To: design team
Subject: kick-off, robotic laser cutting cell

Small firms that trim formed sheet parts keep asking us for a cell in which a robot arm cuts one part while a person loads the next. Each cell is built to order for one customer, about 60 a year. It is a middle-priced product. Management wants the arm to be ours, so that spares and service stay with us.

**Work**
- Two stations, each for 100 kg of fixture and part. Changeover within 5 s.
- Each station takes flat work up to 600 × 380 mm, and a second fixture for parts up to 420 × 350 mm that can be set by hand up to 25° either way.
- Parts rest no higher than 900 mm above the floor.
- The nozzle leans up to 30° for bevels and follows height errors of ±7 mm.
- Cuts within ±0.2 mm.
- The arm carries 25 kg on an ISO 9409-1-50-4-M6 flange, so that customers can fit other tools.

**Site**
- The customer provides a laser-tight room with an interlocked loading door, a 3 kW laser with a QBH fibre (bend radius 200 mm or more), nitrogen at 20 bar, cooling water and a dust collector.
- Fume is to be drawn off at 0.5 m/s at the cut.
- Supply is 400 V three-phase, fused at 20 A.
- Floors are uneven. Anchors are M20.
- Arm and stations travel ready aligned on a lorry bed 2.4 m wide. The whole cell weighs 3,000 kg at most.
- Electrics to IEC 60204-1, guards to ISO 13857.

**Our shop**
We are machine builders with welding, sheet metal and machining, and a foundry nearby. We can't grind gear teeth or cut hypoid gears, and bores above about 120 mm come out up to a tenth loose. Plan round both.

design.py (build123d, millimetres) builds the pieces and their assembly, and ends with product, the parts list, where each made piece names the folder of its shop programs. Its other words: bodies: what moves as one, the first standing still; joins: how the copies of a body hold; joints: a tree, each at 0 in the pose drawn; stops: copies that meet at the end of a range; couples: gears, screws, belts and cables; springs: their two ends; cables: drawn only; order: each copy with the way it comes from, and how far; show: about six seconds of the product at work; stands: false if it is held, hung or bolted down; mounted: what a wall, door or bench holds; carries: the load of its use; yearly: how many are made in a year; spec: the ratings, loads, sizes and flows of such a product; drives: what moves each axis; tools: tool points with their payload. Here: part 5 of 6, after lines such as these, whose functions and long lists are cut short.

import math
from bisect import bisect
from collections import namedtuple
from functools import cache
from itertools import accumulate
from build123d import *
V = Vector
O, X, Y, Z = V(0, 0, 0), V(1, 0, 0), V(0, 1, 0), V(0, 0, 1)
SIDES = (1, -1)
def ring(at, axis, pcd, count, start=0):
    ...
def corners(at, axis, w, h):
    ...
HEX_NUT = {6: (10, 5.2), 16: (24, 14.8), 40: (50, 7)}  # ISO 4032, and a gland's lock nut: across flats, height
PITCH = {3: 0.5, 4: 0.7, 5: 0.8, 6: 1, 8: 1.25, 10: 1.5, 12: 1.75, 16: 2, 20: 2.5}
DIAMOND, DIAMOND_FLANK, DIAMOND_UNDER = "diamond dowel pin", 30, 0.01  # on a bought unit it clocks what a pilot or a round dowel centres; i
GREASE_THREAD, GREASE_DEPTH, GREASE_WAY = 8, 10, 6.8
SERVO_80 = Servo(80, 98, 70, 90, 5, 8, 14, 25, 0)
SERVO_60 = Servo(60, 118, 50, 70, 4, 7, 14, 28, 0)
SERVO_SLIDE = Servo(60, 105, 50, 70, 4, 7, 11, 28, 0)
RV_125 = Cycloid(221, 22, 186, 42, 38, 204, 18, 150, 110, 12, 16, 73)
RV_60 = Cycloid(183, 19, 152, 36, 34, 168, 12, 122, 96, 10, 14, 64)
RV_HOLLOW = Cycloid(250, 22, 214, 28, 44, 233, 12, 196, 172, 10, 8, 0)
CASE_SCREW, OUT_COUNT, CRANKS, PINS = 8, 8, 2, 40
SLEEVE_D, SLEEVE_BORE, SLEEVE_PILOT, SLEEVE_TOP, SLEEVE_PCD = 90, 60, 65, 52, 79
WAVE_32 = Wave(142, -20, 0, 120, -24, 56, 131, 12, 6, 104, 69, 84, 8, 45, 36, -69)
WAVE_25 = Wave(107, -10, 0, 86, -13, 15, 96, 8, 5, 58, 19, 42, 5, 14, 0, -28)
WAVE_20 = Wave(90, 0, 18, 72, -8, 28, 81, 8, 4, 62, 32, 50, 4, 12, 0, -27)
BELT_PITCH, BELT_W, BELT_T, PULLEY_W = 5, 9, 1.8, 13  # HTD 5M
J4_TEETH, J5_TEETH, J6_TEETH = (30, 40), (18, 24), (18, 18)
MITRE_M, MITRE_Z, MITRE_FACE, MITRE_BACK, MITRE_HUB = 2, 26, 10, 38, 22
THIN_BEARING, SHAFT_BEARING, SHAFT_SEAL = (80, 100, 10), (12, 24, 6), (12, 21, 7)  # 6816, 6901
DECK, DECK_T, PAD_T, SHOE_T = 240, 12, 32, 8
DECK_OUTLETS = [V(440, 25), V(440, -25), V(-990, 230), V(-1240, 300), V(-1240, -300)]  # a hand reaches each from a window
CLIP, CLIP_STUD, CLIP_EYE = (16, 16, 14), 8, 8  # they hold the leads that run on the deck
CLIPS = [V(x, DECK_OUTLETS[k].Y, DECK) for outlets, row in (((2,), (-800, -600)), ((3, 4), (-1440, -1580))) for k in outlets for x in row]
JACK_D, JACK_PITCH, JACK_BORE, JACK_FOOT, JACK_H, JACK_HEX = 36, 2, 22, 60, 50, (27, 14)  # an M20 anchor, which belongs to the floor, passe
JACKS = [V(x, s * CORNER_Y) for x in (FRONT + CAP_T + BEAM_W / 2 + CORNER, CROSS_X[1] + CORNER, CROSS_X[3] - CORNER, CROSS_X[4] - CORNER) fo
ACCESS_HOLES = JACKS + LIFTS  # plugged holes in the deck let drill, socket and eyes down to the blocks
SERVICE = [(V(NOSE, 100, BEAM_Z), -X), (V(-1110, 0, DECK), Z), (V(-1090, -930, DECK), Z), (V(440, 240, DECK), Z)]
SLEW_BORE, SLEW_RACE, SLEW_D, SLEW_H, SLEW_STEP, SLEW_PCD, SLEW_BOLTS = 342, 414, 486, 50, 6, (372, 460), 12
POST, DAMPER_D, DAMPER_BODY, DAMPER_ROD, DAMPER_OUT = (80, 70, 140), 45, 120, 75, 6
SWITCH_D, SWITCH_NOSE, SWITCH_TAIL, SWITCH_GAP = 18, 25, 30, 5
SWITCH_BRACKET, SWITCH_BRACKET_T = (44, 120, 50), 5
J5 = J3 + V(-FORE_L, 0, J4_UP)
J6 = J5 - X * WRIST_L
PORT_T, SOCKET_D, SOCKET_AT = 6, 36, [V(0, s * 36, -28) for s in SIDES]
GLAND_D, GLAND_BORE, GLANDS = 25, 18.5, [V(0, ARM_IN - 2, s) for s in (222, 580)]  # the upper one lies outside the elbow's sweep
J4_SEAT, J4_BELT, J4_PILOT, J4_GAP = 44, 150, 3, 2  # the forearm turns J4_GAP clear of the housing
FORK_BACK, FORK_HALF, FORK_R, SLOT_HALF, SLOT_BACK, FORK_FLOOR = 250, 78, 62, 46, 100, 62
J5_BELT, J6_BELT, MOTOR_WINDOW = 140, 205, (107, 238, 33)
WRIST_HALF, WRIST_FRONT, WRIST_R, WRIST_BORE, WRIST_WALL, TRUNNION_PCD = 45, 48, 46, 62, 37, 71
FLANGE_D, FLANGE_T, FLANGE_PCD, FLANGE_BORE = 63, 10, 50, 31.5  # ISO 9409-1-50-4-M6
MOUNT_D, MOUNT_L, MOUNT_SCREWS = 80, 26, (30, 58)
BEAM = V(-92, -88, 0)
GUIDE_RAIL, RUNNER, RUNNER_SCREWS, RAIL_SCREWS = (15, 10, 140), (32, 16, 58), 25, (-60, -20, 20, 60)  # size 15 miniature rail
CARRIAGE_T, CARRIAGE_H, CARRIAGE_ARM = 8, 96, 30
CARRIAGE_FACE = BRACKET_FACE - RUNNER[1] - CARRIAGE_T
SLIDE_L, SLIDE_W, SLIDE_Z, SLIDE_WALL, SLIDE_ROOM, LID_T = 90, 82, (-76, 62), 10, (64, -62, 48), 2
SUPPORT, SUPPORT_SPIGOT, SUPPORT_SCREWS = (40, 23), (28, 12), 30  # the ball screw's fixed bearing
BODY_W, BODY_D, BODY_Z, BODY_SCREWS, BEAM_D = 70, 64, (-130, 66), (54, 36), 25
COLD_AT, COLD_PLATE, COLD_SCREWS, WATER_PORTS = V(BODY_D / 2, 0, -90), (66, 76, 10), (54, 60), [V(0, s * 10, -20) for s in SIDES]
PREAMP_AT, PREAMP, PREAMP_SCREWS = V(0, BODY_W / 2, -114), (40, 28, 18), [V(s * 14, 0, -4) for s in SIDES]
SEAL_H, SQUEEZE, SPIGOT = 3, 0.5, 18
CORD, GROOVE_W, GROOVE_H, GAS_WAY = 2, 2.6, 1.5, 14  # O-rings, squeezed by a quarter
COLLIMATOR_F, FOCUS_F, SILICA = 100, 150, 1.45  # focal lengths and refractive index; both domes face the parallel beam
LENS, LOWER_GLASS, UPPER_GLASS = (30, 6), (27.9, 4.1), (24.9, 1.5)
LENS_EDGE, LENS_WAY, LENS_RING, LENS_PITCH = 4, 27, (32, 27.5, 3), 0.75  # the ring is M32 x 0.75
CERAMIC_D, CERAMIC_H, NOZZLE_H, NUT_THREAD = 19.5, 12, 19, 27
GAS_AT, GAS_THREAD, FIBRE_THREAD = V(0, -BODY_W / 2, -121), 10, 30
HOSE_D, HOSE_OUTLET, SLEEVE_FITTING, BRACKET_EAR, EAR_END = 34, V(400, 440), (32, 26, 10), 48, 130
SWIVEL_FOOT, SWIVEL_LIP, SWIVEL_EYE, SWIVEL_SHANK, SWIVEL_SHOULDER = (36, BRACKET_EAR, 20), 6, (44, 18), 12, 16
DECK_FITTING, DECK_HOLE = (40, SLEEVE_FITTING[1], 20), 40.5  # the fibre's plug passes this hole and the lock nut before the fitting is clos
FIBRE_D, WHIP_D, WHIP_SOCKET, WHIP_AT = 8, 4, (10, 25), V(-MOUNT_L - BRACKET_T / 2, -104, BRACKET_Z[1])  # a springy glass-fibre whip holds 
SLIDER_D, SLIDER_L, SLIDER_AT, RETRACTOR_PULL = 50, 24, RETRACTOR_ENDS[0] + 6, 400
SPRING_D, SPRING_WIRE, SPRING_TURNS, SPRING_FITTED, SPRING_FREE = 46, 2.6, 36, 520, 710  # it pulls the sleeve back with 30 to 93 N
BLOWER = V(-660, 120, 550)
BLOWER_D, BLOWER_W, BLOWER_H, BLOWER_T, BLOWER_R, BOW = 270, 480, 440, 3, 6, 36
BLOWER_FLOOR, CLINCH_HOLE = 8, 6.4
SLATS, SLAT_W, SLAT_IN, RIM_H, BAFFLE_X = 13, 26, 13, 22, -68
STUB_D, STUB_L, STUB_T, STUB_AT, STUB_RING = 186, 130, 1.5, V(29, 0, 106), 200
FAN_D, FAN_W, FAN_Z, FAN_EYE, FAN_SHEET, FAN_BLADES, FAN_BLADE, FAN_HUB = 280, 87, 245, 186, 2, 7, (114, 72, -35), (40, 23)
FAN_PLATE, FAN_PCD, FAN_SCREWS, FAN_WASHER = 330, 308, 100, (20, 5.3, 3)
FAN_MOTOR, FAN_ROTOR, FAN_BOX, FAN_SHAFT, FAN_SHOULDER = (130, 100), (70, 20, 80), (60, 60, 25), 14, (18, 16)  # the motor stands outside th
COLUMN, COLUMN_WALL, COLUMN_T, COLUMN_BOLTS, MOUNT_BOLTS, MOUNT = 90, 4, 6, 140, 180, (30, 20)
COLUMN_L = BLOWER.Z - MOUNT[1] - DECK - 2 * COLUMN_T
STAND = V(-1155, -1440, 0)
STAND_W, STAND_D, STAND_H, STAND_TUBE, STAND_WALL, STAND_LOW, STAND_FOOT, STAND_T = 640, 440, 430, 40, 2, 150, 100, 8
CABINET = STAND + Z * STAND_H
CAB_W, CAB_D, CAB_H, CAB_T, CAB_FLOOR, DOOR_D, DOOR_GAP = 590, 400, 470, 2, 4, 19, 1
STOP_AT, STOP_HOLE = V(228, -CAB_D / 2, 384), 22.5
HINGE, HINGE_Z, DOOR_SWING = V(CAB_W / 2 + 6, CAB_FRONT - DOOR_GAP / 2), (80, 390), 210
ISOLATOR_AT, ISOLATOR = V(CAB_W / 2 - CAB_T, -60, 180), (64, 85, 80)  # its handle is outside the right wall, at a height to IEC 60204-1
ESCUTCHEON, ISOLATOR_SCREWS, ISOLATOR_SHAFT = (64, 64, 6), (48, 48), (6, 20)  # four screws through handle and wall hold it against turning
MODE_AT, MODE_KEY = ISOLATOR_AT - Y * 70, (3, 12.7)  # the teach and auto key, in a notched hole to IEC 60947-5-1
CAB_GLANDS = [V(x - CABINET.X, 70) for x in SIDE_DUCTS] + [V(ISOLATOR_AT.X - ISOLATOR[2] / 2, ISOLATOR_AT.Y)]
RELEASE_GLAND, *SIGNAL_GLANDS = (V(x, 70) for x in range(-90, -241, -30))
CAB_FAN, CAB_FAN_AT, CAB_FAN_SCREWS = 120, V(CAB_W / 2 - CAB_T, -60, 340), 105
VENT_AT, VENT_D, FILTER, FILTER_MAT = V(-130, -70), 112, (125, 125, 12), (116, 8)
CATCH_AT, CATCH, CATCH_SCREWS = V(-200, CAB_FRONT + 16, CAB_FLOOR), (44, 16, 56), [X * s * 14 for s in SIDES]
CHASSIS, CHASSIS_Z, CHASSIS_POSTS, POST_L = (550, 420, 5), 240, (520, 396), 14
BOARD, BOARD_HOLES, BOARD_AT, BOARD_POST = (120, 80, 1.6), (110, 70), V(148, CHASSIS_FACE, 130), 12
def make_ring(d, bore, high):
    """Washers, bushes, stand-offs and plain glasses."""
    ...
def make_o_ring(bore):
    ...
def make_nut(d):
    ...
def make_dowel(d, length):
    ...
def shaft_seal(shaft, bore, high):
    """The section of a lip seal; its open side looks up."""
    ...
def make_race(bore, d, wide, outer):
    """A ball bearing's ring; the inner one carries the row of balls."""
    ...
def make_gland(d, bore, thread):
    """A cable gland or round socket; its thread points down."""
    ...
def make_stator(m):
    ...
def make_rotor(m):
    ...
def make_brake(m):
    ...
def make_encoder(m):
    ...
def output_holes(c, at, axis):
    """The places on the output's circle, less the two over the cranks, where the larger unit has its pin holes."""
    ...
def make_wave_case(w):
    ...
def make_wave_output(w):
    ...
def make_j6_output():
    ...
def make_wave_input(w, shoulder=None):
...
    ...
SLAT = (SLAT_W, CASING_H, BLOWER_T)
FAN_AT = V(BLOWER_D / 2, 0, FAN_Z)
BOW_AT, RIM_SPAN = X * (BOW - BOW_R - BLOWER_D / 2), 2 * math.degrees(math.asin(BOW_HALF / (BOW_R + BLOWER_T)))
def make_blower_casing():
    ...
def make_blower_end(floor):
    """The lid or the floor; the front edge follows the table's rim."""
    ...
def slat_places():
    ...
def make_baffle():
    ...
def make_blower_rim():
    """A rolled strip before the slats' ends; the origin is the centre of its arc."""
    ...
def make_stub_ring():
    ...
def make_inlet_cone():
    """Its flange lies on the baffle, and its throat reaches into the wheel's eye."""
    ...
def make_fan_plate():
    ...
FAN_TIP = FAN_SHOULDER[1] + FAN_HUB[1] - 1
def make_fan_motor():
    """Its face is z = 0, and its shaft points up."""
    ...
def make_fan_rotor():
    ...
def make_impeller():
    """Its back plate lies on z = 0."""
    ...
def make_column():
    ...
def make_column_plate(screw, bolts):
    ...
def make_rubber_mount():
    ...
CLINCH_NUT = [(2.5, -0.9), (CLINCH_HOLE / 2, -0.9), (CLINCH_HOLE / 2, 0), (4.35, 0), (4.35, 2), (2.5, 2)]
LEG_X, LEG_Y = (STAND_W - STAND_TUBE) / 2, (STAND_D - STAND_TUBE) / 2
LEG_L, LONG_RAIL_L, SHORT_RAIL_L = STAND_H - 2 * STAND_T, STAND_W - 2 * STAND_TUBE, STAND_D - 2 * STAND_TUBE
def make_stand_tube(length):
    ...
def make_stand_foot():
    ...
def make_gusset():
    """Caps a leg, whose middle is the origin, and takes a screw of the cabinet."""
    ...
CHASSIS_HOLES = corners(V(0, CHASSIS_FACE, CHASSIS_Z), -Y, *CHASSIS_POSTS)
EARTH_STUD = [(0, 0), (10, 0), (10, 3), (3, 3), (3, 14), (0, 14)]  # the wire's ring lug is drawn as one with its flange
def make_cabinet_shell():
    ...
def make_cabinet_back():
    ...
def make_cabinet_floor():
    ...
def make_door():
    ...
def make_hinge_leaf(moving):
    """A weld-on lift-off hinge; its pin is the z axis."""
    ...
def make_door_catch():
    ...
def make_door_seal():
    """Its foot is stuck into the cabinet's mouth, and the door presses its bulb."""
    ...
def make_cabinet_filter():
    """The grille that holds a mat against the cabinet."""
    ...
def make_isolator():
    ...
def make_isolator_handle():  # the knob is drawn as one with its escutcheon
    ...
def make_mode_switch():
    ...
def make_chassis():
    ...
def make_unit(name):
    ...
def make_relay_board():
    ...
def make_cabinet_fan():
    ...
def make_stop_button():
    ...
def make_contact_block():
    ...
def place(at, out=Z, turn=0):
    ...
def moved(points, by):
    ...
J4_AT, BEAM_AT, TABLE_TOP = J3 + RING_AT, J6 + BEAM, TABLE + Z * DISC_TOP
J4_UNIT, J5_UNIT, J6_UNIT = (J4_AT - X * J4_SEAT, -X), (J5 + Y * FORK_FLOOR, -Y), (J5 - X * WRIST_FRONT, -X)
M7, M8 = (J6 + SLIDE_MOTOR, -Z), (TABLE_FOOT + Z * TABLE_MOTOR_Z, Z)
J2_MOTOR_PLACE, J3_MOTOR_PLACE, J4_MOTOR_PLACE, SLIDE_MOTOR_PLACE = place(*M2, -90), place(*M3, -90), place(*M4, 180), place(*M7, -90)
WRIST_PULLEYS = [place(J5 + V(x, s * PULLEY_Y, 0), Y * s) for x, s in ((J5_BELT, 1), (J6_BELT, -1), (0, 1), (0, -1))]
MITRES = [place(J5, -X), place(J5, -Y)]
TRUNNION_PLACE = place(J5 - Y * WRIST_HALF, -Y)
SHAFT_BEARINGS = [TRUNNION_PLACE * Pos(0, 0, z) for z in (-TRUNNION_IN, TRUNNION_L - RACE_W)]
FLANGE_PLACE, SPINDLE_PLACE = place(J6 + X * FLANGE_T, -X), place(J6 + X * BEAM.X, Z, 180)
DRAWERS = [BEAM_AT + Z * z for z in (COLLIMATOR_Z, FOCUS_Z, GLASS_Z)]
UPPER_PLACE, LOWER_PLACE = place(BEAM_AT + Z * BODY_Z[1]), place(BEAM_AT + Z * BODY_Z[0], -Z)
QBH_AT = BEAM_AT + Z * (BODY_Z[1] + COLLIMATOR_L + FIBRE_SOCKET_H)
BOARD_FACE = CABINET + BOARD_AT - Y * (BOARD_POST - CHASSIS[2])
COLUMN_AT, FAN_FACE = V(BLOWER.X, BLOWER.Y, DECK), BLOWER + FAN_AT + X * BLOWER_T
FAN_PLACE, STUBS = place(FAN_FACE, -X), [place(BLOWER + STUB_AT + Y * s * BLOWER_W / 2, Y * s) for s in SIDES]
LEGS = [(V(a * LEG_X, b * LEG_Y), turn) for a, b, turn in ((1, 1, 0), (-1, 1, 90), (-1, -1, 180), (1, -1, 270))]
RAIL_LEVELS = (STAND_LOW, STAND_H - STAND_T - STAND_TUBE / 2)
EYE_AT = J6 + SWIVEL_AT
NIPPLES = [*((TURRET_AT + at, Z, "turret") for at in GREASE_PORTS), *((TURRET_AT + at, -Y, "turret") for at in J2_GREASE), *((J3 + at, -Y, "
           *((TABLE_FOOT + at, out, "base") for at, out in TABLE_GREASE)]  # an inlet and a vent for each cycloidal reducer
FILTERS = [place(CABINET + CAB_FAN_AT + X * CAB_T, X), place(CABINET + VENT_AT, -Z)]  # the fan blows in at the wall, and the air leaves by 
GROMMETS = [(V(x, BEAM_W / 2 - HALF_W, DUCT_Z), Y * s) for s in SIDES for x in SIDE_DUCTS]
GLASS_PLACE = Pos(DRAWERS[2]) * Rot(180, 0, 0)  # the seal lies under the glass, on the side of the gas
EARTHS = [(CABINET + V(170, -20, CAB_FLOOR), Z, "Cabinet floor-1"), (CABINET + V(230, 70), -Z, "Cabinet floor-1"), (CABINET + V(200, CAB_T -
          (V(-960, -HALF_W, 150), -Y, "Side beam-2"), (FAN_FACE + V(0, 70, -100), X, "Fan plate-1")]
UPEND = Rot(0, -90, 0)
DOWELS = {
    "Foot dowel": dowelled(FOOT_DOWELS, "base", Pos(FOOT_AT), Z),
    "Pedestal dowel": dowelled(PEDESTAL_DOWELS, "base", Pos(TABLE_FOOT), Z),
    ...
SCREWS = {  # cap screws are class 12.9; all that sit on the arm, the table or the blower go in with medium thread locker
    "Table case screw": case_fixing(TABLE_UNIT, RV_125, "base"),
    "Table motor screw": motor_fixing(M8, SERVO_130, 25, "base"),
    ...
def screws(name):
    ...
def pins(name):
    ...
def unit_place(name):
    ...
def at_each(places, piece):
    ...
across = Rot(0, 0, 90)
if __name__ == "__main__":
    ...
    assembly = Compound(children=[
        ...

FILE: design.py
        *at_each(WRIST_PULLEYS[:2], make_pulley(J5_TEETH[0], SERVO_60.shaft, flanged=True)),  # Wrist motor pulley
        WRIST_PULLEYS[2] * make_pulley(J5_TEETH[1], WAVE_25.shaft),  # J5 input pulley-1
        WRIST_PULLEYS[3] * make_pulley(J6_TEETH[1], SHAFT_BEARING[0], hub=5),  # Cross shaft pulley-1
        WRIST_PULLEYS[2] * make_belt(J5_TEETH, J5_BELT),  # J5 belt-1
        WRIST_PULLEYS[3] * make_belt(J6_TEETH, J6_BELT),  # J6 belt-1
        place(*J5_UNIT) * make_wave_case(WAVE_25),  # J5 reducer case-1
        place(*J5_UNIT) * make_wave_output(WAVE_25),  # J5 reducer output-1
        place(*J5_UNIT) * make_wave_input(WAVE_25),  # J5 wave generator-1
        Pos(J5) * make_wrist_housing(),  # Wrist housing-1
        place(J5 - Y * FORK_FLOOR, Y) * make_race(*THIN_BEARING, False),  # Wrist bearing inner ring-1
        place(J5 - Y * FORK_FLOOR, Y) * make_race(*THIN_BEARING, True),  # Wrist bearing outer ring-1
        TRUNNION_PLACE * make_trunnion(),  # Trunnion-1
        *at_each(SHAFT_BEARINGS, make_ring(15.8, SHAFT_BEARING[0], RACE_W)),  # Shaft bearing inner ring
        *at_each(SHAFT_BEARINGS, make_ring(SHAFT_BEARING[1], 16, RACE_W)),  # Shaft bearing outer ring
        MITRES[1] * make_cross_shaft(),  # Cross shaft-1
        *at_each([MITRES[1] * Pos(-KEY_FLOOR, 0, z) for z in CROSS_KEYS], make_cross_key()),  # Cross key
        TRUNNION_PLACE * place(Z * (RACE_W - TRUNNION_IN + 1 + SHAFT_SEAL[2]), -Z) * make_turned(shaft_seal(*SHAFT_SEAL)),  # Cross shaft seal-1
        MITRES[1] * make_mitre_gear(SHAFT_BEARING[0], MITRE_HUB, 0.5),  # Cross mitre gear-1
        MITRES[0] * make_mitre_gear(WAVE_20.shaft, MITRE_HUB, 0),  # J6 mitre gear-1
        place(*J6_UNIT) * make_wave_case(WAVE_20),  # J6 reducer case-1
        place(*J6_UNIT) * make_j6_output(),  # J6 reducer output-1
        place(*J6_UNIT) * make_wave_input(WAVE_20, MITRE_BACK - WRIST_FRONT),  # J6 wave generator-1
        FLANGE_PLACE * make_tool_flange(),  # Tool flange-1
        place(J6 + V(7, FLANGE_PCD / 2, 0), -X) * make_dowel(6, 12),  # Flange dowel-1
        Pos(J6) * make_collision_mount(),  # Collision mount-1
        Pos(J6) * make_head_bracket(),  # Head bracket-1
        Pos(EYE_AT) * make_swivel_foot(),  # Swivel foot-1
        Pos(EYE_AT) * make_swivel_eye(),  # Swivel eye-1
        Pos(J6 + WHIP_AT) * make_whip_socket(),  # Whip socket-1
        Pos(J6 + RAIL_AT_HEAD) * make_guide_rail(),  # Guide rail-1
        Pos(J6 + RAIL_AT_HEAD) * make_runner(),  # Guide runner-1
        Pos(J6) * make_carriage(),  # Carriage-1
        Pos(J6) * make_slide_housing(),  # Slide housing-1
        Pos(J6 + SLIDE_FRONT) * make_slide_lid(),  # Slide lid-1
        place(J6 + V(CARRIAGE_FACE + CARRIAGE_T / 2, -SLIDE_W / 2 - 0.5, 0), -Y, 90) * make_slide_shutter(),  # Slide shutter-1
        SPINDLE_PLACE * make_ball_screw(),  # Ball screw-1
        Pos(J6 + SUPPORT_AT) * make_screw_support(),  # Screw support-1
        SPINDLE_PLACE * make_coupling(),  # Slide coupling-1
        Pos(J6 + X * BEAM.X) * make_ball_nut(),  # Ball nut-1
        SLIDE_MOTOR_PLACE * make_stator(SERVO_SLIDE),  # Slide motor stator-1
        place(*M7, 180) * make_rotor(SERVO_SLIDE),  # Slide motor rotor-1
        SLIDE_MOTOR_PLACE * make_brake(SERVO_SLIDE),  # Slide motor brake-1
        SLIDE_MOTOR_PLACE * make_encoder(SERVO_SLIDE),  # Slide motor encoder-1
        Pos(BEAM_AT) * make_optics_body(),  # Optics body-1
        *at_each(DRAWERS[:2], make_drawer(LENS_BORE)),  # Lens drawer
        GLASS_PLACE * make_drawer(GLASS_BORE),  # Glass drawer-1
        *at_each(DRAWERS, make_drawer_ring()),  # Drawer O-ring
        place(DRAWERS[0] + Z * (LENS_SEAT + LENS_EDGE), -Z) * make_lens(COLLIMATOR_F),  # Collimator lens-1
        Pos(DRAWERS[1] + Z * LENS_SEAT) * make_lens(FOCUS_F),  # Focus lens-1
        *at_each(moved(DRAWERS[:2], Z * (LENS_SEAT + LENS_EDGE)), make_ring(*LENS_RING)),  # Lens ring
        GLASS_PLACE * Pos(0, 0, GLASS_SEAT) * make_ring(LOWER_GLASS[0], 0, LOWER_GLASS[1]),  # Lower cover glass-1
        GLASS_PLACE * Pos(0, 0, GLASS_SEAT + LOWER_GLASS[1]) * make_turned(GLASS_SEAL_RING),  # Lower glass seal-1
        UPPER_PLACE * make_collimator_barrel(),  # Collimator barrel-1
        UPPER_PLACE * Pos(0, 0, UPPER_SEAT) * make_ring(UPPER_GLASS[0], 0, UPPER_GLASS[1]),  # Upper cover glass-1
        UPPER_PLACE * Pos(0, 0, UPPER_SEAT + UPPER_GLASS[1]) * make_ring(UPPER_GLASS[0], 20, SEAL_H),  # Upper glass seal-1
        UPPER_PLACE * Pos(0, 0, COLLIMATOR_L) * make_fibre_socket(),  # Fibre socket-1
        Pos(QBH_AT) * make_fibre_plug(),  # Fibre plug-1
        LOWER_PLACE * Pos(0, 0, -GROOVE_H / 2) * make_o_ring(BEAM_D),  # Barrel O-ring-1
        LOWER_PLACE * make_nozzle_barrel(),  # Nozzle barrel-1
        LOWER_PLACE * Pos(0, 0, LOWER_L - GROOVE_H / 2) * make_o_ring(GAS_WAY),  # Ceramic O-ring-1
        LOWER_PLACE * Pos(0, 0, LOWER_L) * make_ceramic(),  # Ceramic body-1
        LOWER_PLACE * Pos(0, 0, NUT_AT) * make_ring_nut(),  # Ring nut-1
        LOWER_PLACE * Pos(0, 0, LOWER_L + CERAMIC_H) * make_nozzle(),  # Nozzle-1
        place(BEAM_AT + GAS_AT, -Y) * make_gas_elbow(),  # Gas elbow-1
        Pos(BEAM_AT + COLD_AT) * make_cold_plate(),  # Cold plate-1
        Pos(BEAM_AT + PREAMP_AT) * make_preamplifier(),  # Preamplifier-1
        Pos(COLUMN_AT) * make_column_plate(10, COLUMN_BOLTS),  # Column foot-1
        Pos(COLUMN_AT + Z * (COLUMN_T + COLUMN_L)) * make_column_plate(8, MOUNT_BOLTS),  # Column head-1
        Pos(COLUMN_AT + Z * (COLUMN_T + COLUMN_L / 2)) * UPEND * make_column(),  # Blower column-1
        *at_each([place(at, -Z) for at in corners(BLOWER, Z, MOUNT_BOLTS, MOUNT_BOLTS)], make_rubber_mount()),  # Rubber mount
        Pos(BLOWER) * make_blower_end(True),  # Blower floor-1
        Pos(BLOWER) * make_blower_casing(),  # Blower casing-1
        Pos(BLOWER + Z * (BLOWER_H - BLOWER_T)) * make_blower_end(False),  # Blower lid-1
        Pos(BLOWER) * make_baffle(),  # Blower baffle-1
        *at_each([Pos(BLOWER) * at for at in slat_places()], make_plate(*SLAT)),  # Slat
        *at_each([place(BLOWER + BOW_AT + Z * z, Z, -RIM_SPAN / 2) for z in (BLOWER_FLOOR, BLOWER_H - BLOWER_T - RIM_H)], make_blower_rim()),  # Blower rim
        place(BLOWER + V(BAFFLE_X + BLOWER_T, 0, FAN_Z), X) * make_inlet_cone(),  # Inlet cone-1
        *at_each(STUBS, make_ring(STUB_D, STUB_D - 2 * STUB_T, STUB_L)),  # Duct stub
        *at_each([at * Pos(0, 0, z) for at in STUBS for z in (0, STUB_L - BLOWER_T)], make_stub_ring()),  # Stub ring
        *at_each([place(at, -X) for at in ring(BLOWER + FAN_AT - X * BLOWER_T, X, FAN_PCD, 4, 45)], make_turned(CLINCH_NUT)),  # Clinch nut
        Pos(BLOWER + FAN_AT) * make_fan_plate(),  # Fan plate-1
        FAN_PLACE * make_fan_motor(),  # Fan motor-1
        FAN_PLACE * make_fan_rotor(),  # Fan rotor-1
        FAN_PLACE * Pos(0, 0, FAN_SHOULDER[1]) * make_impeller(),  # Impeller-1
        FAN_PLACE * Pos(0, 0, FAN_TIP + 1) * make_ring(*FAN_WASHER),  # Impeller washer-1
        *at_each([place(STAND + at, Z, turn) for at, turn in LEGS], make_stand_foot()),  # Stand foot
        *at_each([Pos(STAND + at + Z * STAND_H / 2) * UPEND for at, _ in LEGS], make_stand_tube(LEG_L)),  # Stand leg
        *at_each([STAND + V(0, s * LEG_Y, z) for z in RAIL_LEVELS for s in SIDES], make_stand_tube(LONG_RAIL_L)),  # Long rail
        *at_each([Pos(STAND + V(s * LEG_X, 0, z)) * across for z in RAIL_LEVELS for s in SIDES], make_stand_tube(SHORT_RAIL_L)),  # Short rail
        *at_each([place(CABINET + at, Z, turn) for at, turn in LEGS], make_gusset()),  # Gusset
        Pos(CABINET) * make_cabinet_floor(),  # Cabinet floor-1
        Pos(CABINET) * make_cabinet_shell(),  # Cabinet shell-1
        Pos(CABINET) * make_cabinet_back(),  # Cabinet back-1
        Pos(CABINET) * make_door(),  # Door-1
        *at_each([CABINET + HINGE + Z * z for z in HINGE_Z], make_hinge_leaf(False)),  # Hinge pin leaf
        *at_each([CABINET + HINGE + Z * z for z in HINGE_Z], make_hinge_leaf(True)),  # Hinge door leaf
        Pos(CABINET + CATCH_AT) * make_door_catch(),  # Door catch-1
        Pos(CABINET) * make_door_seal(),  # Door seal-1
        place(CABINET + STOP_AT, -Y) * make_stop_button(),  # Stop button-1
        place(CABINET + STOP_AT + Y * CAB_T, -Y) * make_contact_block(),  # Stop contacts-1
        *at_each([place(CABINET + at, -Z) for at in CAB_GLANDS], make_gland(GLAND_D, GLAND_BORE, 8)),  # Cabinet gland
        place(CABINET + RELEASE_GLAND, -Z) * make_gland(16, 9, 6),  # Release gland-1

        *at_each([place(CABINET + at, -Z) for at in SIGNAL_GLANDS], make_gland(16, 9, 6)),  # Signal gland
        Pos(CABINET + CAB_FAN_AT) * make_cabinet_fan(),  # Cabinet fan-1
        *at_each(FILTERS, make_cabinet_filter()),  # Cabinet filter
        *at_each(FILTERS, make_ring(FILTER_MAT[0], 0, FILTER_MAT[1])),  # Filter mat
        *at_each([place(CABINET + V(at.X, CAB_D / 2, at.Z), -Y) for at in CHASSIS_HOLES], make_ring(8.7, 6, POST_L)),  # Chassis stand-off
        Pos(CABINET) * make_chassis(),  # Chassis-1
        *at_each([place(at, -Y) for at in corners(CABINET + BOARD_AT + Y * CHASSIS[2], Y, *BOARD_HOLES)], make_ring(4.2, 3, BOARD_POST)),  # Board stand-off
        place(BOARD_FACE, -Y) * make_relay_board(),  # Relay board-1
        *at_each([place(at, out) for at, out, _ in EARTHS], make_turned(EARTH_STUD)),  # Earth stud
        *at_each([place(at + out * 3, out) for at, out, _ in EARTHS], make_nut(6)),  # Earth nut
        unit_place("Servo amplifier") * make_unit("Servo amplifier"),  # Servo amplifier-1
        unit_place("Auxiliary amplifier") * make_unit("Auxiliary amplifier"),  # Auxiliary amplifier-1
        unit_place("Processor") * make_unit("Processor"),  # Processor-1
        place(CABINET + ISOLATOR_AT, X) * make_isolator(),  # Isolator-1
        place(CABINET + ISOLATOR_AT + X * CAB_T, X) * make_isolator_handle(),  # Isolator handle-1
        place(CABINET + MODE_AT + X * CAB_T, X) * make_mode_switch(),  # Mode switch-1
        place(CABINET + MODE_AT, X) * make_contact_block(),  # Mode contacts-1
        unit_place("Mains filter") * make_unit("Mains filter"),  # Mains filter-1
        unit_place("First contactor") * make_unit("First contactor"),  # First contactor-1
        unit_place("Second contactor") * make_unit("Second contactor"),  # Second contactor-1
        unit_place("Blower breaker") * make_unit("Blower breaker"),  # Blower breaker-1
        unit_place("Branch breaker") * make_unit("Branch breaker"),  # Branch breaker-1
        unit_place("Power supply") * make_unit("Power supply"),  # Power supply-1
        unit_place("Safety relay") * make_unit("Safety relay"),  # Safety relay-1
        unit_place("Height controller") * make_unit("Height controller"),  # Height controller-1
        *pins("Foot dowel"),  # Foot dowel
        *pins("Pedestal dowel"),  # Pedestal dowel
        *pins("Guide dowel"),  # Guide dowel
        *pins("Torque arm dowel"),  # Torque arm dowel
        *pins("J2 dowel"),  # J2 dowel
        *pins("J4 dowel"),  # J4 dowel
        *pins("Housing dowel"),  # Housing dowel
        *pins("Output dowel"),  # Output dowel
        *pins("Bracket dowel"),  # Bracket dowel
        *pins("Bracket diamond dowel"),  # Bracket diamond dowel
        *pins("Rail dowel"),  # Rail dowel
        *pins("Body dowel"),  # Body dowel
        *screws("Table case screw"),  # Table case screw
        *screws("Table motor screw"),  # Table motor screw
        *screws("Pedestal bolt"),  # Pedestal bolt
        *screws("Inner ring bolt"),  # Inner ring bolt
        *screws("Outer ring bolt"),  # Outer ring bolt
        *screws("Torque arm screw"),  # Torque arm screw
        *screws("Drive pin screw"),  # Drive pin screw
        *screws("Lock guide screw"),  # Lock guide screw
        *screws("Cylinder screw"),  # Cylinder screw
        *screws("Lock seat screw"),  # Lock seat screw
        *screws("Switch bracket screw"),  # Switch bracket screw
        *screws("Brush screw"),  # Brush screw
        *screws("Service screw"),  # Service screw
        *screws("Disc screw"),  # Disc screw
        *screws("Disc plug"),  # Disc plug
        *screws("Fixture screw"),  # Fixture screw
        *screws("Shield screw"),  # Shield screw
        *screws("Cheek bolt"),  # Cheek bolt
        *screws("Clamp screw"),  # Clamp screw
        *screws("Outer nest screw"),  # Outer nest screw
        *screws("Inner nest screw"),  # Inner nest screw
        *screws("Foot bolt"),  # Foot bolt
        *screws("Connector plate screw"),  # Connector plate screw
        *screws("Battery screw"),  # Battery screw
        *screws("J1 case screw"),  # J1 case screw
        *screws("J1 output screw"),  # J1 output screw
        *screws("Centre gear screw"),  # Centre gear screw
        *screws("Pinion set screw"),  # Pinion set screw
        *screws("J1 motor screw"),  # J1 motor screw
        *screws("J1 stop screw"),  # J1 stop screw
        *screws("Stop finger screw"),  # Stop finger screw
        *screws("J2 case screw"),  # J2 case screw
        *screws("J2 motor screw"),  # J2 motor screw
        *screws("J2 output screw"),  # J2 output screw
        *screws("J3 output screw"),  # J3 output screw
        *screws("Hatch screw"),  # Hatch screw
        *screws("Hatch plug"),  # Hatch plug
        *screws("Hose clamp screw"),  # Hose clamp screw
        *screws("Hanger screw"),  # Hanger screw
        *screws("Retractor screw"),  # Retractor screw
        *screws("Fibre clamp screw"),  # Fibre clamp screw
        *screws("J3 case screw"),  # J3 case screw
        *screws("J3 motor screw"),  # J3 motor screw
        *screws("J4 housing screw"),  # J4 housing screw
        *screws("Housing plug"),  # Housing plug
        *screws("J4 case screw"),  # J4 case screw
        *screws("J4 motor screw"),  # J4 motor screw
        *screws("J4 plate screw"),  # J4 plate screw
        *screws("Belt cover screw"),  # Belt cover screw
        *screws("Junction screw"),  # Junction screw
        *screws("Panel screw"),  # Panel screw
        *screws("J4 motor set screw"),  # J4 motor set screw
        *screws("J4 input set screw"),  # J4 input set screw
        *screws("J4 output screw"),  # J4 output screw
        *screws("Fork screw"),  # Fork screw
        *screws("J5 motor screw"),  # J5 motor screw
        *screws("J6 motor screw"),  # J6 motor screw
        *screws("J5 plate screw"),  # J5 plate screw
        *screws("J6 plate screw"),  # J6 plate screw
        *screws("J5 case screw"),  # J5 case screw
        *screws("Far cover screw"),  # Far cover screw
        *screws("Near cover screw"),  # Near cover screw
        *screws("J5 motor set screw"),  # J5 motor set screw
        *screws("J6 motor set screw"),  # J6 motor set screw
        *screws("J5 input set screw"),  # J5 input set screw
        *screws("Cross pulley set screw"),  # Cross pulley set screw
        *screws("Cross gear set screw"),  # Cross gear set screw
        *screws("J6 input set screw"),  # J6 input set screw
        *screws("J5 output screw"),  # J5 output screw
        *screws("Trunnion screw"),  # Trunnion screw
        *screws("J6 case screw"),  # J6 case screw
        *screws("Oil plug"),  # Oil plug
        *screws("Tool flange screw"),  # Tool flange screw
        *screws("Mount screw"),  # Mount screw
        *screws("Slide housing screw"),  # Slide housing screw
        *screws("Swivel screw"),  # Swivel screw
        *screws("Rail screw"),  # Rail screw
        *screws("Slide motor screw"),  # Slide motor screw
        *screws("Slide lid screw"),  # Slide lid screw
        *screws("Support screw"),  # Support screw
        *screws("Runner screw"),  # Runner screw
        *screws("Ball nut screw"),  # Ball nut screw
        *screws("Optics body screw"),  # Optics body screw
        *screws("Drawer screw"),  # Drawer screw
        *screws("Cold plate screw"),  # Cold plate screw
        *screws("Preamplifier screw"),  # Preamplifier screw
        *screws("Upper barrel screw"),  # Upper barrel screw
        *screws("Lower barrel screw"),  # Lower barrel screw
        *screws("Column screw"),  # Column screw
        *screws("Blower screw"),  # Blower screw
        *screws("Fan plate screw"),  # Fan plate screw
        *screws("Fan motor screw"),  # Fan motor screw
        *screws("Impeller screw"),  # Impeller screw
        *screws("Cabinet screw"),  # Cabinet screw
        *screws("Chassis screw"),  # Chassis screw
        *screws("Unit screw"),  # Unit screw
        *screws("Board screw"),  # Board screw
        *screws("Cabinet fan screw"),  # Cabinet fan screw
        *screws("Filter screw"),  # Filter screw
        *screws("Isolator screw"),  # Isolator screw
        *screws("Catch screw"),  # Catch screw
    ])

# ---- The product
YELLOW, DARK, BLACK, WHITE, GREY, PALE = "#f0b510 paint", "#3c3c3e paint", "#1c1c1e paint", "#eeeeee paint", "#6a6a6c paint", "#d3d5ce paint"
STEEL, ZINC, SILVER = "steel", "zinc steel", "aluminium"
S235, SHEET, ALLOY, CAST_ALLOY, GEAR_STEEL = "mild steel S235", "steel DC01", "aluminium 6061-T6", "aluminium A356", "case-hardening steel 16MnCr5"
PIECES, ON = {}, {}  # ON: the body of each copy


def piece(name, on, **words):
    PIECES[name], ON[name] = words, [on] if isinstance(on, str) else on


def made(material, finish, on, *names, **words):
    for name in names:
        piece(name, on, folder=name.lower().replace(" ", "_").replace("-", "_"), material=material, finish=finish, **words)


def bought(what, *parts, material="steel"):
    """Each part of the unit: its name, bodies, finish, grams and threads."""
    for name, on, finish, grams, *threads in parts:
        piece(name, on, bought=what, finish=finish, material=material, grams=grams, **({"threads": sum(threads, [])} if threads else {}))


def tapped(points, out, d, deep, pitch=None, male=False):
    return [{"male": male, "d": d, "pitch": pitch or PITCH[d], "from": list(at), "to": list(at - out * deep)} for at in points]


def stud(d, length, pitch, at=O):
    return tapped([at], Z, d, length, pitch, True)


def servo(name, what, on, rotors, kilograms, finish=BLACK):
    bought(f"AC servo motor {what}, 24 V spring brake, absolute encoder", *((f"{name} {part}", body, look, round(1000 * share * kilograms)) for part, body, look, share in (
        ("stator", on, finish, 0.58), ("rotor", rotors, STEEL, 0.24), ("brake", on, finish, 0.15), ("encoder", on, finish, 0.03))))


def cycloid(name, what, c, case_on, carrier_on, kilograms):
    g, what = 1000 * kilograms, f"cycloidal reducer {what}"
    threads = [tapped(output_holes(c, Z * c.top, Z), Z, c.out_screw, 22)] if c.motor else []
    case, carrier, bearing, disc, crank, gear = (round(g * share) for share in ((0.35, 0.37, 0.025, 0.08, 0.02, 0.03) if c.motor else (0.2, 0.47, 0.025, 0.075, 0.01, 0.11)))
    bought(what, (f"{name} reducer case", case_on, "blackened steel", case), (f"{name} reducer carrier", carrier_on, STEEL, carrier, *threads),
           (f"{name} main bearing", [carrier_on] * 2, STEEL, bearing), (f"{name} cycloid disc", [carrier_on] * 2, STEEL, disc), (f"{name} crank", [carrier_on] * CRANKS, STEEL, crank),
           (f"{name} input gear", f"{name} rotor", STEEL, gear) if c.motor else (f"{name} reducer sleeve", f"{name} input", STEEL, gear, tapped(ring(Z * SLEEVE_TOP, Z, SLEEVE_PCD, 6), Z, 5, 13)))
    bought(what, (f"{name} lip seal", [carrier_on] * (1 if c.motor else 2), "black rubber", 4), material="rubber NBR")
    if not c.motor:
        bought(what, (f"{name} input seal", carrier_on, "black rubber", 12), material="rubber NBR")


def wave(name, what, w, case_on, out_on, grams):
    bought(f"strain wave reducer {what}, with crossed roller bearing and seals", (f"{name} reducer case", case_on, "blackened steel", 0.5 * grams),
           (f"{name} reducer output", out_on, STEEL, 0.3 * grams, tapped(ring(Z * w.face, Z, w.out_pcd, OUT_COUNT, 22.5), Z, w.out_screw, 2 * w.out_screw + 3)),
           (f"{name} wave generator", f"{name} input", STEEL, 0.2 * grams))


def pulley(name, on, teeth, bore, flanges="no"):
    r = pulley_r(teeth)
    bought(f"timing pulley HTD 5M, {teeth} teeth, {flanges} flanges, bore {bore} with keyway",
           (name, on, SILVER, round(0.095 * (r * r - bore * bore / 4)) + 4, tapped([V(r - 2, 0, PULLEY_W / 2)], X, 4, r - 2 - bore / 2)), material="aluminium")


def belt(name, on, teeth, span):
    length = 2 * span + BELT_PITCH * sum(teeth) // 2
    bought(f"timing belt HTD {length}-5M-{BELT_W}", (name, on, "black rubber", length // 28), material="rubber")


B, T, CRADLES = ["base"], ["table"], ["outer cradle", "inner cradle"]
EARS = [on for on in CRADLES for _ in SIDES]
made(S235, DARK, B, "Rear beam", "Short conduit", "Long conduit", "Nose plate", "Arm pad", "Table pad", "Front deck", "Middle deck", "Rear deck")
made(S235, DARK, B * 2, "Side beam", "Front beam", "Bearer", "Stop post", "Switch bracket")
made(S235, DARK, B * 4, "Cross beam", "Beam cap", "Lifting block")
made(S235, DARK, B * len(JACKS), "Floor pad", "Jack block")
made(S235, DARK, B * len(SERVICE), "Service cover")
made("cast iron", DARK, B, "Pedestal")
made("steel C45", "blackened steel", B, "Lock guide")
made("alloy steel 42CrMo4", "blackened steel", T, "Torque arm")
made(GEAR_STEEL, STEEL, T, "Drive pin")
made("phosphor bronze", "bronze", T, "Drive shoe")
made(GEAR_STEEL, STEEL, "lock", "Lock pin")
made(GEAR_STEEL, STEEL, T * 2, "Lock seat")
made(S235, DARK, T, "Hub plate", "Stop dog")
made(S235, DARK, T * 2, "Table rail", "Rail nut bar")
made(S235, DARK, T * 4, "Outrigger")
made(S235, STEEL, T, "Disc")
made(S235, YELLOW, T, "Shield sill", "Sill nut bar", "Shield rail", "Shield post")
made(S235, YELLOW, T * 2, "Shield end", "Shield skin")
made(S235, STEEL, T * 2, "Box wall", "Box front", "Box top", "Low housing")
made(S235, STEEL, T * 8, "Foot bar")
made(S235, STEEL, T * 4, "Cheek")
made("steel C45", STEEL, T * 4, "Pivot pin")
made(S235, STEEL, EARS, "Cradle ear")
made(S235, STEEL, CRADLES, "Cradle plate", "Nest plate")
made("cast iron", BLACK, B, "Foot")
made("structural steel S355", BLACK, B, "Stop finger")
made(S235, BLACK, B, "Connector plate")
made("ductile iron", YELLOW, "turret", "Turret")
made("steel C45", STEEL, "turret", "Cable tube")
made("ductile iron", YELLOW, "upper arm", "Upper arm")
made(ALLOY, YELLOW, ["upper arm"] * 2, "Hatch")
made(CAST_ALLOY, YELLOW, "elbow", "Elbow", "J4 housing")
made(S235, YELLOW, "elbow", "Elbow panel")
made(S235, BLACK, "elbow", "Retractor hanger")
made(ALLOY, YELLOW, "elbow", "Belt cover")
made(S235, ZINC, "elbow", "J4 motor plate")
made(CAST_ALLOY, YELLOW, "forearm", "Forearm", "Fork")
made("PA12", YELLOW, ["forearm"] * 2, "Fork cover")
made("PA12", "white plastic", "forearm", "J4 cable guard")
made(S235, ZINC, ["forearm"] * 2, "Wrist motor plate")
made(ALLOY, YELLOW, "wrist", "Wrist housing")
made("steel C45", STEEL, "wrist", "Trunnion")
made("alloy steel 42CrMo4", STEEL, "cross shaft", "Cross shaft")
made("steel C45", "blackened steel", "flange", "Tool flange")
made(ALLOY, SILVER, "flange", "Head bracket", "Slide housing", "Slide lid")
made(ALLOY, SILVER, "head", "Carriage", "Optics body", "Glass drawer", "Collimator barrel")
made("PA12", "white plastic", "head", "Slide shutter")
made(ALLOY, SILVER, "head", "Nozzle barrel", threads=stud(NUT_THREAD, 11, 1, Z * LOWER_L))
made(ALLOY, SILVER, "head", "Ring nut", threads=tapped([O], -Z, NUT_THREAD, 10, 1))
made(ALLOY, SILVER, ["head"] * 2, "Lens drawer")
made("copper", "chrome", "head", "Nozzle", threads=stud(8, 4, 1, -Z * 2))
made(S235, DARK, B, "Blower column", "Column foot", "Column head")
made(S235, WHITE, B, "Blower floor", "Blower casing", "Blower lid", "Blower baffle", "Fan plate")
made(S235, WHITE, B * SLATS, "Slat")
made(S235, WHITE, B * 2, "Blower rim")
made(S235, WHITE, B * 4, "Stub ring")
made(SHEET, WHITE, B * 2, "Duct stub")
made(S235, WHITE, B * 4, "Stand foot", "Stand leg", "Long rail", "Short rail", "Gusset")
made(S235, GREY, B, "Cabinet floor")
made(SHEET, GREY, B, "Cabinet shell", "Cabinet back")
made(SHEET, PALE, "door", "Door")
made(S235, ZINC, B, "Chassis")
made("FR4", "green plastic", B, "Relay board")

servo("Large motor", "2.5 kW, 400 V, 12 N m rated, 4500 rpm at most, flange 130, oil-tight shaft", ["turret", "base"], ["J1 rotor", "Table rotor"], 14)
servo("J2 motor", "3 kW, 400 V, 14.3 N m rated, 4500 rpm at most, flange 130, oil-tight shaft", "turret", "J2 rotor", 15.5)
servo("J3 motor", "1.3 kW, 400 V, 6.2 N m rated, 4500 rpm at most, flange 100, oil-tight shaft", "elbow", "J3 rotor", 6.8)
servo("J4 motor", "0.5 kW, 400 V, 1.6 N m rated, 5000 rpm at most, flange 80", "elbow", "J4 rotor", 2.5)
servo("Wrist motor", "0.4 kW, 400 V, 1.27 N m rated, 6500 rpm at most, flange 60", ["forearm"] * 2, ["J5 rotor", "J6 rotor"], 1.6)
servo("Slide motor", "0.2 kW, 400 V, 0.64 N m rated, 6000 rpm at most, flange 60", "flange", "slide rotor", 1.2, SILVER)
J1_RATIO, J2_RATIO, J3_RATIO, TABLE_RATIO, WAVE_RATIO = 36.75, 119, 101, 161, 50
# The cycloidal reducers come greased; their flanges and those of their motors are fitted with liquid gasket
# Their discs, cranks and main bearings ride with the carrier as one body
cycloid("J1", f"hollow, 980 N m, {J1_RATIO}:1, with main bearings, sealed on both faces", RV_HOLLOW, "base", "turret", 19.5)
bought("spur gear, module 2, 72 teeth, hardened, flanks ground to ISO 1328 grade 6, bore 65 with 6 holes", ("Centre gear", "J1 input", STEEL, 2000))
bought("spur gear, module 2, 24 teeth, hardened, flanks ground to ISO 1328 grade 6, bore 24 with keyway",
       ("J1 pinion", "J1 rotor", STEEL, 320, tapped([V(-PINION_HUB / 2, 0, PINION_SCREW)], -X, 6, (PINION_HUB - PINION_BORE) / 2)))
cycloid("J2", f"1380 N m, {J2_RATIO}:1, with main bearings and seal", RV_125, "turret", "upper arm", 13.9)
cycloid("J3", f"600 N m, {J3_RATIO}:1, with main bearings and seal", RV_60, "elbow", "upper arm", 8.9)
cycloid("Table", f"1225 N m, {TABLE_RATIO}:1, with main bearings and seal", RV_125, "base", "table", 13.9)
# The J4 unit's bearing allows 580 N m of tilt. With 25 kg it carries 280 at rest, and the controller limits the arm's acceleration to stay within it
wave("J4", "size 32, 99 N m, 50:1, hollow", WAVE_32, "elbow", "forearm", 3100)
wave("J5", "size 25, 51 N m, 50:1", WAVE_25, "forearm", "wrist", 1100)
wave("J6", "size 20, 33 N m, 50:1", WAVE_20, "wrist", "flange", 1000)
pulley("J4 motor pulley", "J4 rotor", J4_TEETH[0], SERVO_80.shaft, "two")
pulley("J4 input pulley", "J4 input", J4_TEETH[1], WAVE_32.shaft)
pulley("Wrist motor pulley", ["J5 rotor", "J6 rotor"], J5_TEETH[0], SERVO_60.shaft, "two")
pulley("J5 input pulley", "J5 input", J5_TEETH[1], WAVE_25.shaft)
pulley("Cross shaft pulley", "cross shaft", J6_TEETH[1], SHAFT_BEARING[0])
belt("J4 belt", "elbow", J4_TEETH, J4_BELT)
belt("J5 belt", "forearm", J5_TEETH, J5_BELT)
belt("J6 belt", "forearm", J6_TEETH, J6_BELT)
# The mitre gears' oil is kept in by the wave units' own seals, the cross shaft's seal and liquid gasket, which also seals the fork's covers
for name, on, hand in (("Cross mitre gear", "cross shaft", "left"), ("J6 mitre gear", "J6 input", "right")):
    bought(f"Zerol mitre gear, {hand} hand, module 2, 26 teeth, bore 12 with keyway, hardened and ground", (name, on, STEEL, 130, tapped([V(MITRE_HUB / 2, 0, MITRE_BACK - 4)], X, 4, 5)))
bought("parallel key DIN 6885 A 4 x 4 x 10", ("Cross key", ["cross shaft"] * 2, STEEL, 1))
bought("shaft seal 12 x 21 x 7", ("Cross shaft seal", "wrist", "black rubber", 3), material="rubber FKM")
bought("ball bearing 6816-2RS, 80 x 100 x 10", ("Wrist bearing inner ring", "wrist", STEEL, 70), ("Wrist bearing outer ring", "forearm", STEEL, 80))
# Both rings of the cross shaft's bearings are pressed, so they have the wider clearance C3
bought("ball bearing 6901 C3, 12 x 24 x 6", ("Shaft bearing inner ring", ["cross shaft"] * 2, STEEL, 4), ("Shaft bearing outer ring", ["wrist"] * 2, STEEL, 7))
bought("four-point slewing bearing 342 x 486 x 56, sealed", ("Slewing inner ring", B, STEEL, 14000),
       ("Slewing outer ring", T, STEEL, 15000, tapped(ring(Z * (SLEW_H + SLEW_STEP), Z, SLEW_PCD[1], SLEW_BOLTS, 15), Z, 12, 26)))
bought("compact air cylinder 40 x 25, 6 bar, with 24 V valve and end switches", ("Lock cylinder", B, SILVER, 480), ("Lock piston", "lock", STEEL, 120, stud(10, 15, 1.5, Z * (ROD_OUT + 15))))
# With 100 kg on each box and the motor's rotor the table holds 390 J at full speed, and the drive adds 135 J over the stroke
bought("hydraulic shock absorber M45 x 1.5, stroke 50, 680 J, with lock nut", ("Shock absorber", B * 2, "blackened steel", 1130, stud(DAMPER_D, POST[0] + DAMPER_OUT, 1.5, Z * POST[0])))
bought("spring-loaded earthing brush on its post, 30 A", ("Earthing brush", B, "brass", 420), material="brass")
bought("rubber mount 30 x 20, M8", ("Rubber mount", B * 4, "black rubber", 35, stud(8, BLOWER_FLOOR, 1.25), tapped([Z * MOUNT[1]], Z, 8, 12)), material="rubber")
bought("inductive safety switch M18, PL e, two channels, 24 V, 8 mm", ("Station switch", B * 2, "chrome", 60, stud(SWITCH_D, SWITCH_BRACKET_T + SWITCH_NOSE, 1, Z * SWITCH_BRACKET_T)))
bought("wrapped bronze bush 60 x 65 x 12", ("Cradle bush", EARS, "bronze", 50), material="bronze")
piece("Clamp washer", T * 4, bought="ISO7089 M12")
piece("Foot washer", B * 4, bought="ISO7089 M16")
piece("Drive pin nut", T, bought="ISO4032 M16")
bought("hardened washer DIN 7349, 17 x 40 x 6", ("Drive pin washer", T, STEEL, 48))
bought("hardened washer DIN 7349, 8.4 x 21 x 4", ("J4 output washer", ["forearm"] * OUT_COUNT, STEEL, 9))
piece("Clinch nut", B * 4, bought="CLINCH M5")
piece("Barrel O-ring", "head", bought=f"ORING {BEAM_D}x{CORD}")
piece("Ceramic O-ring", "head", bought=f"ORING {GAS_WAY}x{CORD}")
EARTHED = ["door" if on == "Door-1" else "base" for _, _, on in EARTHS]
piece("Earth nut", EARTHED, bought="ISO4032 M6")
bought("weld-on earthing stud M6 x 14 with toothed flange", ("Earth stud", EARTHED, STEEL, 10, stud(6, 11, 1, Z * 14)))
bought("shaft seal 55 x 65 x 8", ("Tube seal", "J1 input", "black rubber", 14), material="rubber NBR")
piece("Fork dowel", ["forearm"] * 2, bought="ISO2338 6x14")
piece("Flange dowel", "flange", bought="ISO2338 6x12")
bought("alkaline encoder battery pack 6 V with 1 A fuse, in its holder", ("Battery pack", B, "black plastic", 320), material="ABS")
bought("keyed round socket M36, 37 ways, 500 V 25 A", ("Arm socket", B * 2, BLACK, 140, stud(SOCKET_D, PORT_T, 1.5)))
bought("cable gland M25", ("Arm gland", ["upper arm"] * 2, "black plastic", 15, stud(GLAND_D, 10, 1.5)), material="PA6")
bought("cable gland M25, short thread", ("Cabinet gland", B * len(CAB_GLANDS), "black plastic", 15, stud(GLAND_D, 8, 1.5)), material="PA6")
bought("ribbed clamp shell DIN 3015 for a sleeve of 34", ("Hose clamp", ["upper arm"] * 2, "black plastic", 30), material="PA6")
bought("rubber-lined twin clamp shell for 8 and 4", ("Fibre clamp", ["elbow"] * 2, "black plastic", 14), material="PA6")
bought("divisible sleeve fitting M32 x 1.5 with locking ring and strain relief insert", ("Sleeve fitting", "swivel", "black plastic", 35, stud(SLEEVE_FITTING[0], SLEEVE_FITTING[2], 1.5)), material="PA6")
bought("swivel holder for a sleeve fitting M32 x 1.5, with dry plain bearing", ("Swivel foot", "flange", SILVER, 75),
       ("Swivel eye", "swivel", SILVER, 50, tapped([X * SWIVEL_EYE[1] / 2], X, SLEEVE_FITTING[0], SWIVEL_EYE[1], 1.5)), material="aluminium")
bought("divisible sleeve fitting M40 x 1.5, long thread, with locking ring and strain relief insert", ("Deck fitting", B, "black plastic", 60, stud(DECK_FITTING[0], DECK_FITTING[2], 1.5)), material="PA6")
bought("gland lock nut M40 x 1.5", ("Deck fitting nut", B, "black plastic", 8, tapped([O], -Z, DECK_FITTING[0], HEX_NUT[DECK_FITTING[0]][1], 1.5)), material="PA6")
RETRACTOR = f"sleeve retractor, stroke {RETRACTOR_PULL}, with compression spring {SPRING_WIRE} x {SPRING_D}, free length {SPRING_FREE}"
bought(RETRACTOR, ("Retractor tube", "elbow", "black anodised aluminium", 950, tapped(RETRACTOR_TAPS, -Z, 6, 9)), material="aluminium")
bought(RETRACTOR, ("Retractor slider", "slider", "black plastic", 35), material="acetal (POM)")
bought(RETRACTOR, ("Retractor spring", "elbow", STEEL, 205), material="spring steel")
bought("end socket with M5 stud for a glass-fibre rod of 4", ("Whip socket", "flange", STEEL, 15, stud(5, 10, 0.8)), material="stainless steel")
bought("grease nipple DIN 71412 M8", ("Grease nipple", [on for _, _, on in NIPPLES], ZINC, 5, stud(GREASE_THREAD, 6, 1.25)))
for name, count in (("Release gland", 1), ("Signal gland", len(SIGNAL_GLANDS))):
    bought("cable gland M16", (name, B * count, "black plastic", 6, stud(16, 6, 1.5)), material="PA6")
bought("capped user coupling M16", ("User socket", ["elbow"] * 3, BLACK, 20, stud(16, 8, 1)))
bought("harness junction block with keyed plugs, 500 V 16 A", ("Harness junction", "elbow", "black plastic", 90), material="PA6")
bought("spacer 12 x 6.4 x 25", ("Panel spacer", ["elbow"] * 2, SILVER, 6), material="aluminium")
bought("collision mount for ISO 9409-1-50-4-M6, with 24 V switch", ("Collision mount", "flange", SILVER, 420, tapped(corners(-X * MOUNT_L, -X, *MOUNT_SCREWS), -X, 6, 12)), material="aluminium")
bought("miniature profile rail guide size 15, 140 long, with wipers", ("Guide rail", "flange", STEEL, 150), ("Guide runner", "head", STEEL, 90, tapped(corners(-X * RUNNER[1], -X, RUNNER_SCREWS, RUNNER_SCREWS), -X, 3, 5.5)))
bought("ball screw 10 x 4 with block nut and fixed bearing unit", ("Ball screw", "slide rotor", STEEL, 85), ("Ball nut", "head", STEEL, 180),
       ("Screw support", "flange", "blackened steel", 240, tapped(corners(O, Z, SUPPORT_SCREWS, SUPPORT_SCREWS), -Z, 4, 13)))
bought("bellows coupling 25 x 26 with clamp hubs, bores 8 and 11, 2 N m", ("Slide coupling", "slide rotor", SILVER, 24), material="aluminium")
bought("fused silica lens 30 mm, f 100", ("Collimator lens", "head", "clear", 8), material="glass")
bought("fused silica lens 30 mm, f 150", ("Focus lens", "head", "clear", 8), material="glass")
bought("lens retaining ring M32 x 0.75", ("Lens ring", ["head"] * 2, "black anodised aluminium", 1, stud(LENS_RING[0], LENS_RING[2], LENS_PITCH, Z * LENS_RING[2])), material="aluminium")
bought("O-ring 35 x 1.5", ("Drawer O-ring", ["head"] * len(DRAWERS), "black rubber", 0.4), material="rubber FKM")
bought("cover glass 27.9 x 4.1", ("Lower cover glass", "head", "clear", 6), material="glass")
bought("cover glass 24.9 x 1.5", ("Upper cover glass", "head", "clear", 2), material="glass")
bought("PTFE-faced cover glass seal 34 x 23 x 3", ("Lower glass seal", "head", "black rubber", 1), material="rubber FKM")
bought("square-section seal ring 25 x 20 x 3", ("Upper glass seal", "head", "black rubber", 1), material="rubber FKM")
bought("snap-in grommet 25 x 5", ("Beam grommet", B * len(GROMMETS), "black plastic", 2), material="TPE")
bought("snap-in cable bush 25 x 12", ("Deck bush", B * len(DECK_OUTLETS), "black plastic", 4), material="TPE")
bought("push-in end bush for 60.3 conduit", ("Conduit bush", B * 4, "black plastic", 6), material="TPE")
bought("cable tie mount with M6 stud", ("Cable clip", B * len(CLIPS), "black plastic", 3, stud(6, CLIP_STUD, 1)), material="PA6")
bought("hollow levelling screw M36 x 2 for an M20 anchor", ("Levelling screw", B * len(JACKS), ZINC, 390, stud(JACK_D, JACK_H - SHOE_T, JACK_PITCH, Z * JACK_H)))
bought("flush blanking plug 50", ("Deck plug", B * len(ACCESS_HOLES), "#3c3c3e plastic", 12), material="TPE")
bought("QBH fibre socket with bayonet clamp, focus ring and beam centring, 3 kW", ("Fibre socket", "head", SILVER, 260, stud(FIBRE_THREAD, 11, 1.5)), material="aluminium")
bought("QBH plug of the 3 kW delivery fibre, cooled by 2 l/min of water through two 6 mm push-in ports", ("Fibre plug", "head", SILVER, 200), material="stainless steel")
bought("sensing ceramic 19.5, M8", ("Ceramic body", "head", "white plastic", 12, tapped([Z * CERAMIC_H], Z, 8, 8, 1)), material="ceramic")
bought("swivel gas elbow M10 x 1 with its own seal, 25 bar", ("Gas elbow", "head", "chrome", 45, stud(GAS_THREAD, 8, 1)), material="brass")
bought("water-cooled plate 66 x 76 with two 6 mm push-in ports", ("Cold plate", "head", SILVER, 120), material="aluminium")
bought("preamplifier for a capacitive nozzle, 24 V 1 W", ("Preamplifier", "head", SILVER, 45), material="aluminium")
bought("EC flange motor 400 V 750 W, 3000 rpm, IP55, with thermal cut-out", ("Fan motor", B, BLACK, 3600, tapped(ring(O, Z, FAN_SCREWS, 4, 45), Z, 6, 12)),
       ("Fan rotor", "fan", STEEL, 1700, tapped([Z * FAN_TIP], Z, 5, 14)))
bought("backward-bladed fan wheel 280, balanced, bore 14 with keyway", ("Impeller", "fan", SILVER, 820), material="aluminium")
bought("inlet cone for a fan wheel of 280", ("Inlet cone", B, WHITE, 1100))
bought("shaft end washer 5.3 x 20 x 3", ("Impeller washer", "fan", ZINC, 7))
bought("weld-on lift-off hinge 50", ("Hinge pin leaf", B * 2, GREY, 30), ("Hinge door leaf", ["door"] * 2, GREY, 22))
# The door is locked for as long as the isolator is on; all terminals behind it are finger-safe, IP20
bought("magnetic door lock 24 V 4 W, 500 N, and 60 N without power", ("Door catch", B, ZINC, 380, tapped(CATCH_SCREWS, -Z, 4, 10)))
bought("self-adhesive P-section door seal 8 x 25", ("Door seal", B, "black rubber", 150), material="rubber EPDM")
bought("filter grille 125 with G3 mat, IP54", ("Cabinet filter", B * 2, "light grey plastic", 70), material="PC-ABS V0")
bought("filter grille 125 with G3 mat, IP54", ("Filter mat", B * 2, "white felt", 3), material="felt")
bought("three-pole circuit breaker and isolator 400 V 20 A, for four-screw fixing, with lockable outside handle and with neutral and earth terminals",
       ("Isolator", B, "light grey plastic", 380, tapped(corners(O, Z, *ISOLATOR_SCREWS), Z, 4, 10)), ("Isolator handle", B, "#b0201a plastic", 70), material="PC-ABS V0")
bought("key switch 22 mm, teach and auto, two changeover contacts, 24 V 3 A", ("Mode switch", B, "black plastic", 45, stud(22, 18, 1, -Z * CAB_T)),
       ("Mode contacts", B, "black plastic", 40, tapped([O], Z, 22, 20, 1)), material="PA6")
bought("emergency stop button 22 mm, two break contacts, 24 V 3 A", ("Stop button", "door", "#b0201a plastic", 35, stud(22, 20, 1)), ("Stop contacts", "door", "black plastic", 40, tapped([O], Z, 22, 20, 1)), material="PA6")

bought("fan 120 mm, 24 V 6 W", ("Cabinet fan", B, "black plastic", 180, tapped(corners(O, X, CAB_FAN_SCREWS, CAB_FAN_SCREWS), X, 4, 14)), material="PBT-GF30")
piece("Chassis stand-off", B * 4, bought=f"STANDOFF M6x{POST_L}")
piece("Board stand-off", B * 4, bought=f"STANDOFF M3x{BOARD_POST}")
for name, what, grams in (
        ("Servo amplifier", "six-axis servo amplifier 400 V 8 kW, with braking resistor and safe torque off", 8500), ("Auxiliary amplifier", "two-axis servo amplifier 400 V 3 kW, with braking resistor, and safe torque off for each axis", 2200),
        ("Processor", "motion controller with safety board and I/O, 24 V 40 W", 1100),
        ("Safety relay", "configurable safety relay 24 V, PL e, 24 inputs and 8 safe outputs, with muting, mode selection, monitored reset and feedback loop", 520),
        ("Blower breaker", "three-pole motor circuit breaker 400 V 2.5 A", 280),
        ("Mains filter", "four-wire mains filter 400 V 30 A", 900), ("Branch breaker", "two-pole circuit breaker 230 V 6 A", 240),
        ("First contactor", "safety contactor 400 V 32 A with mirror contact, coil 24 V", 500), ("Second contactor", "safety contactor 400 V 32 A with mirror contact, coil 24 V, second channel", 500),
        ("Power supply", "power supply 230 V to 24 V 10 A, short-circuit proof", 950), ("Height controller", "capacitive height controller 24 V 10 W", 400)):
    bought(what, (name, B, "light grey plastic", grams), material="PC-ABS V0")
for name, f in SCREWS.items():
    piece(name, [f.body] * len(f.places), bought=f"{f.kind} M{f.d}x{f.length}")
PIECES["Housing plug"]["finish"] = "blackened steel"
for name, f in DOWELS.items():
    if f.kind == DIAMOND:
        bought(f"{f.kind} {f.d} x {f.length}, hardened and ground, shank m6, head g6", (name, f.body, STEEL, round(0.005 * f.d ** 2 * f.length, 1)))
    else:
        piece(name, [f.body] * len(f.places), bought=f"{f.kind} {f.d}x{f.length}")


def copies(*names):
    """A piece's name stands for all its copies."""
    return [copy for name in names for copy in ([f"{name}-{k + 1}" for k in range(len(ON[name]))] if name in ON else [name])]


def put(*names, way=Z, travel=300, **words):
    return {"put": copies(*names), "from": list(way), "travel": travel, **words}


def fit(name, which=slice(None), **words):
    """Screws and dowels go in along their own axes."""
    f = {**SCREWS, **DOWELS}[name]
    return {"put": copies(name)[which], "from": list(Plane(f.places[which][0]).z_dir), "travel": f.length + 25, **words}


def fit_round(name, lift, *ways):
    """Under an overhang: copies come in from the side, each pair by its way, and then along their axes."""
    return [{"put": copies(name)[k::2], "path": [list(lift), list(way)]} for k, way in enumerate(ways)]


def group(name, way, travel, *steps):
    return [{"group": name, "steps": [one for step in steps for one in (step if isinstance(step, list) else [step])]}, {"put": [f"@{name}"], "from": list(way), "travel": travel}]


def each(name, numbers):
    return [f"{name}-{k}" for k in numbers]


def motor(name, k=1):
    return [f"{name} {part}-{k}" for part in ("stator", "rotor", "brake", "encoder")]


def reducer(name):
    return [f"{name} {part}" for part in ("reducer case", "reducer carrier", "reducer output", "reducer sleeve", "input gear", "wave generator", "main bearing", "cycloid disc", "crank", "lip seal", "input seal") if f"{name} {part}" in ON]


def earth(k):
    return [put(f"Earth {part}-{k}", way=EARTHS[k - 1][1], travel=20) for part in ("stud", "nut")]


def box_table(k):
    return group(f"box table {k}", Z, 300, put(f"Box wall-{k}"), put(*each("Foot bar", (4 * k - 3, 4 * k - 2))), put(f"Box front-{k}"), put(f"Box top-{k}")) + group(
        f"low housing {k}", Z, 300, put(f"Low housing-{k}"), put(*each("Foot bar", (4 * k - 1, 4 * k)), way=-Z))


def trunnions(k, nest):
    a, b = 2 * k - 1, 2 * k
    cheek = lambda n, way: group(f"cheek {n}", way, 60, put(f"Cheek-{n}"), put(f"Pivot pin-{n}", way=way, travel=60))
    return group(f"trunnions {k}", Z, 100, put(f"Cradle plate-{k}"), put(f"Cradle ear-{a}", f"Cradle ear-{b}"), put(f"Cradle bush-{a}", way=Y, travel=30), put(f"Cradle bush-{b}", way=-Y, travel=30),
                 put(f"Nest plate-{k}"), fit(nest), cheek(a, Y), cheek(b, -Y), put(f"Clamp washer-{a}", way=-Y, travel=20), put(f"Clamp washer-{b}", way=Y, travel=20),
                 fit("Clamp screw", slice(a - 1, a)), fit("Clamp screw", slice(a, b)))


def wrist_motor(k, name, way):
    return group(f"{name} motor", way, 160, put(*motor("Wrist motor", k)), put(f"Wrist motor plate-{k}", way=way, travel=40), fit(f"{name} motor screw"),
                 put(f"Wrist motor pulley-{k}", way=way, travel=30), fit(f"{name} motor set screw"), put(f"{name} belt", way=way, in_place="wound")) + [fit(f"{name} plate screw")]


def drawer(name, k, *inside, way=Z):
    return group(name.lower(), -X, 70, put(name), *(put(part, way=way, travel=20) for part in inside), put(f"Drawer O-ring-{k}", way=X, travel=60))


def clamp(name, at):
    return [*(put(shell, way=Plane(at).z_dir, travel=20) for shell in copies(name)), fit(f"{name} screw")]


def nipples(*numbers):
    return [put(f"Grease nipple-{k}", way=NIPPLES[k - 1][1], travel=30) for k in numbers]


def cabinet_filter(k):
    way = Plane(FILTERS[k - 1]).z_dir
    return group(f"filter {k}", way, 30, put(f"Cabinet filter-{k}"), put(f"Filter mat-{k}", way=-way, travel=20))


def grommets(way):
    """They are pushed in after painting; those under the deck are brought from below."""
    these = [copy for copy, (_, out) in zip(copies("Beam grommet"), GROMMETS) if out == way]
    return put(*these, way=way, travel=20) if way == -Y else {"put": these, "path": [list(way * 20), list(-Z * 250)]}
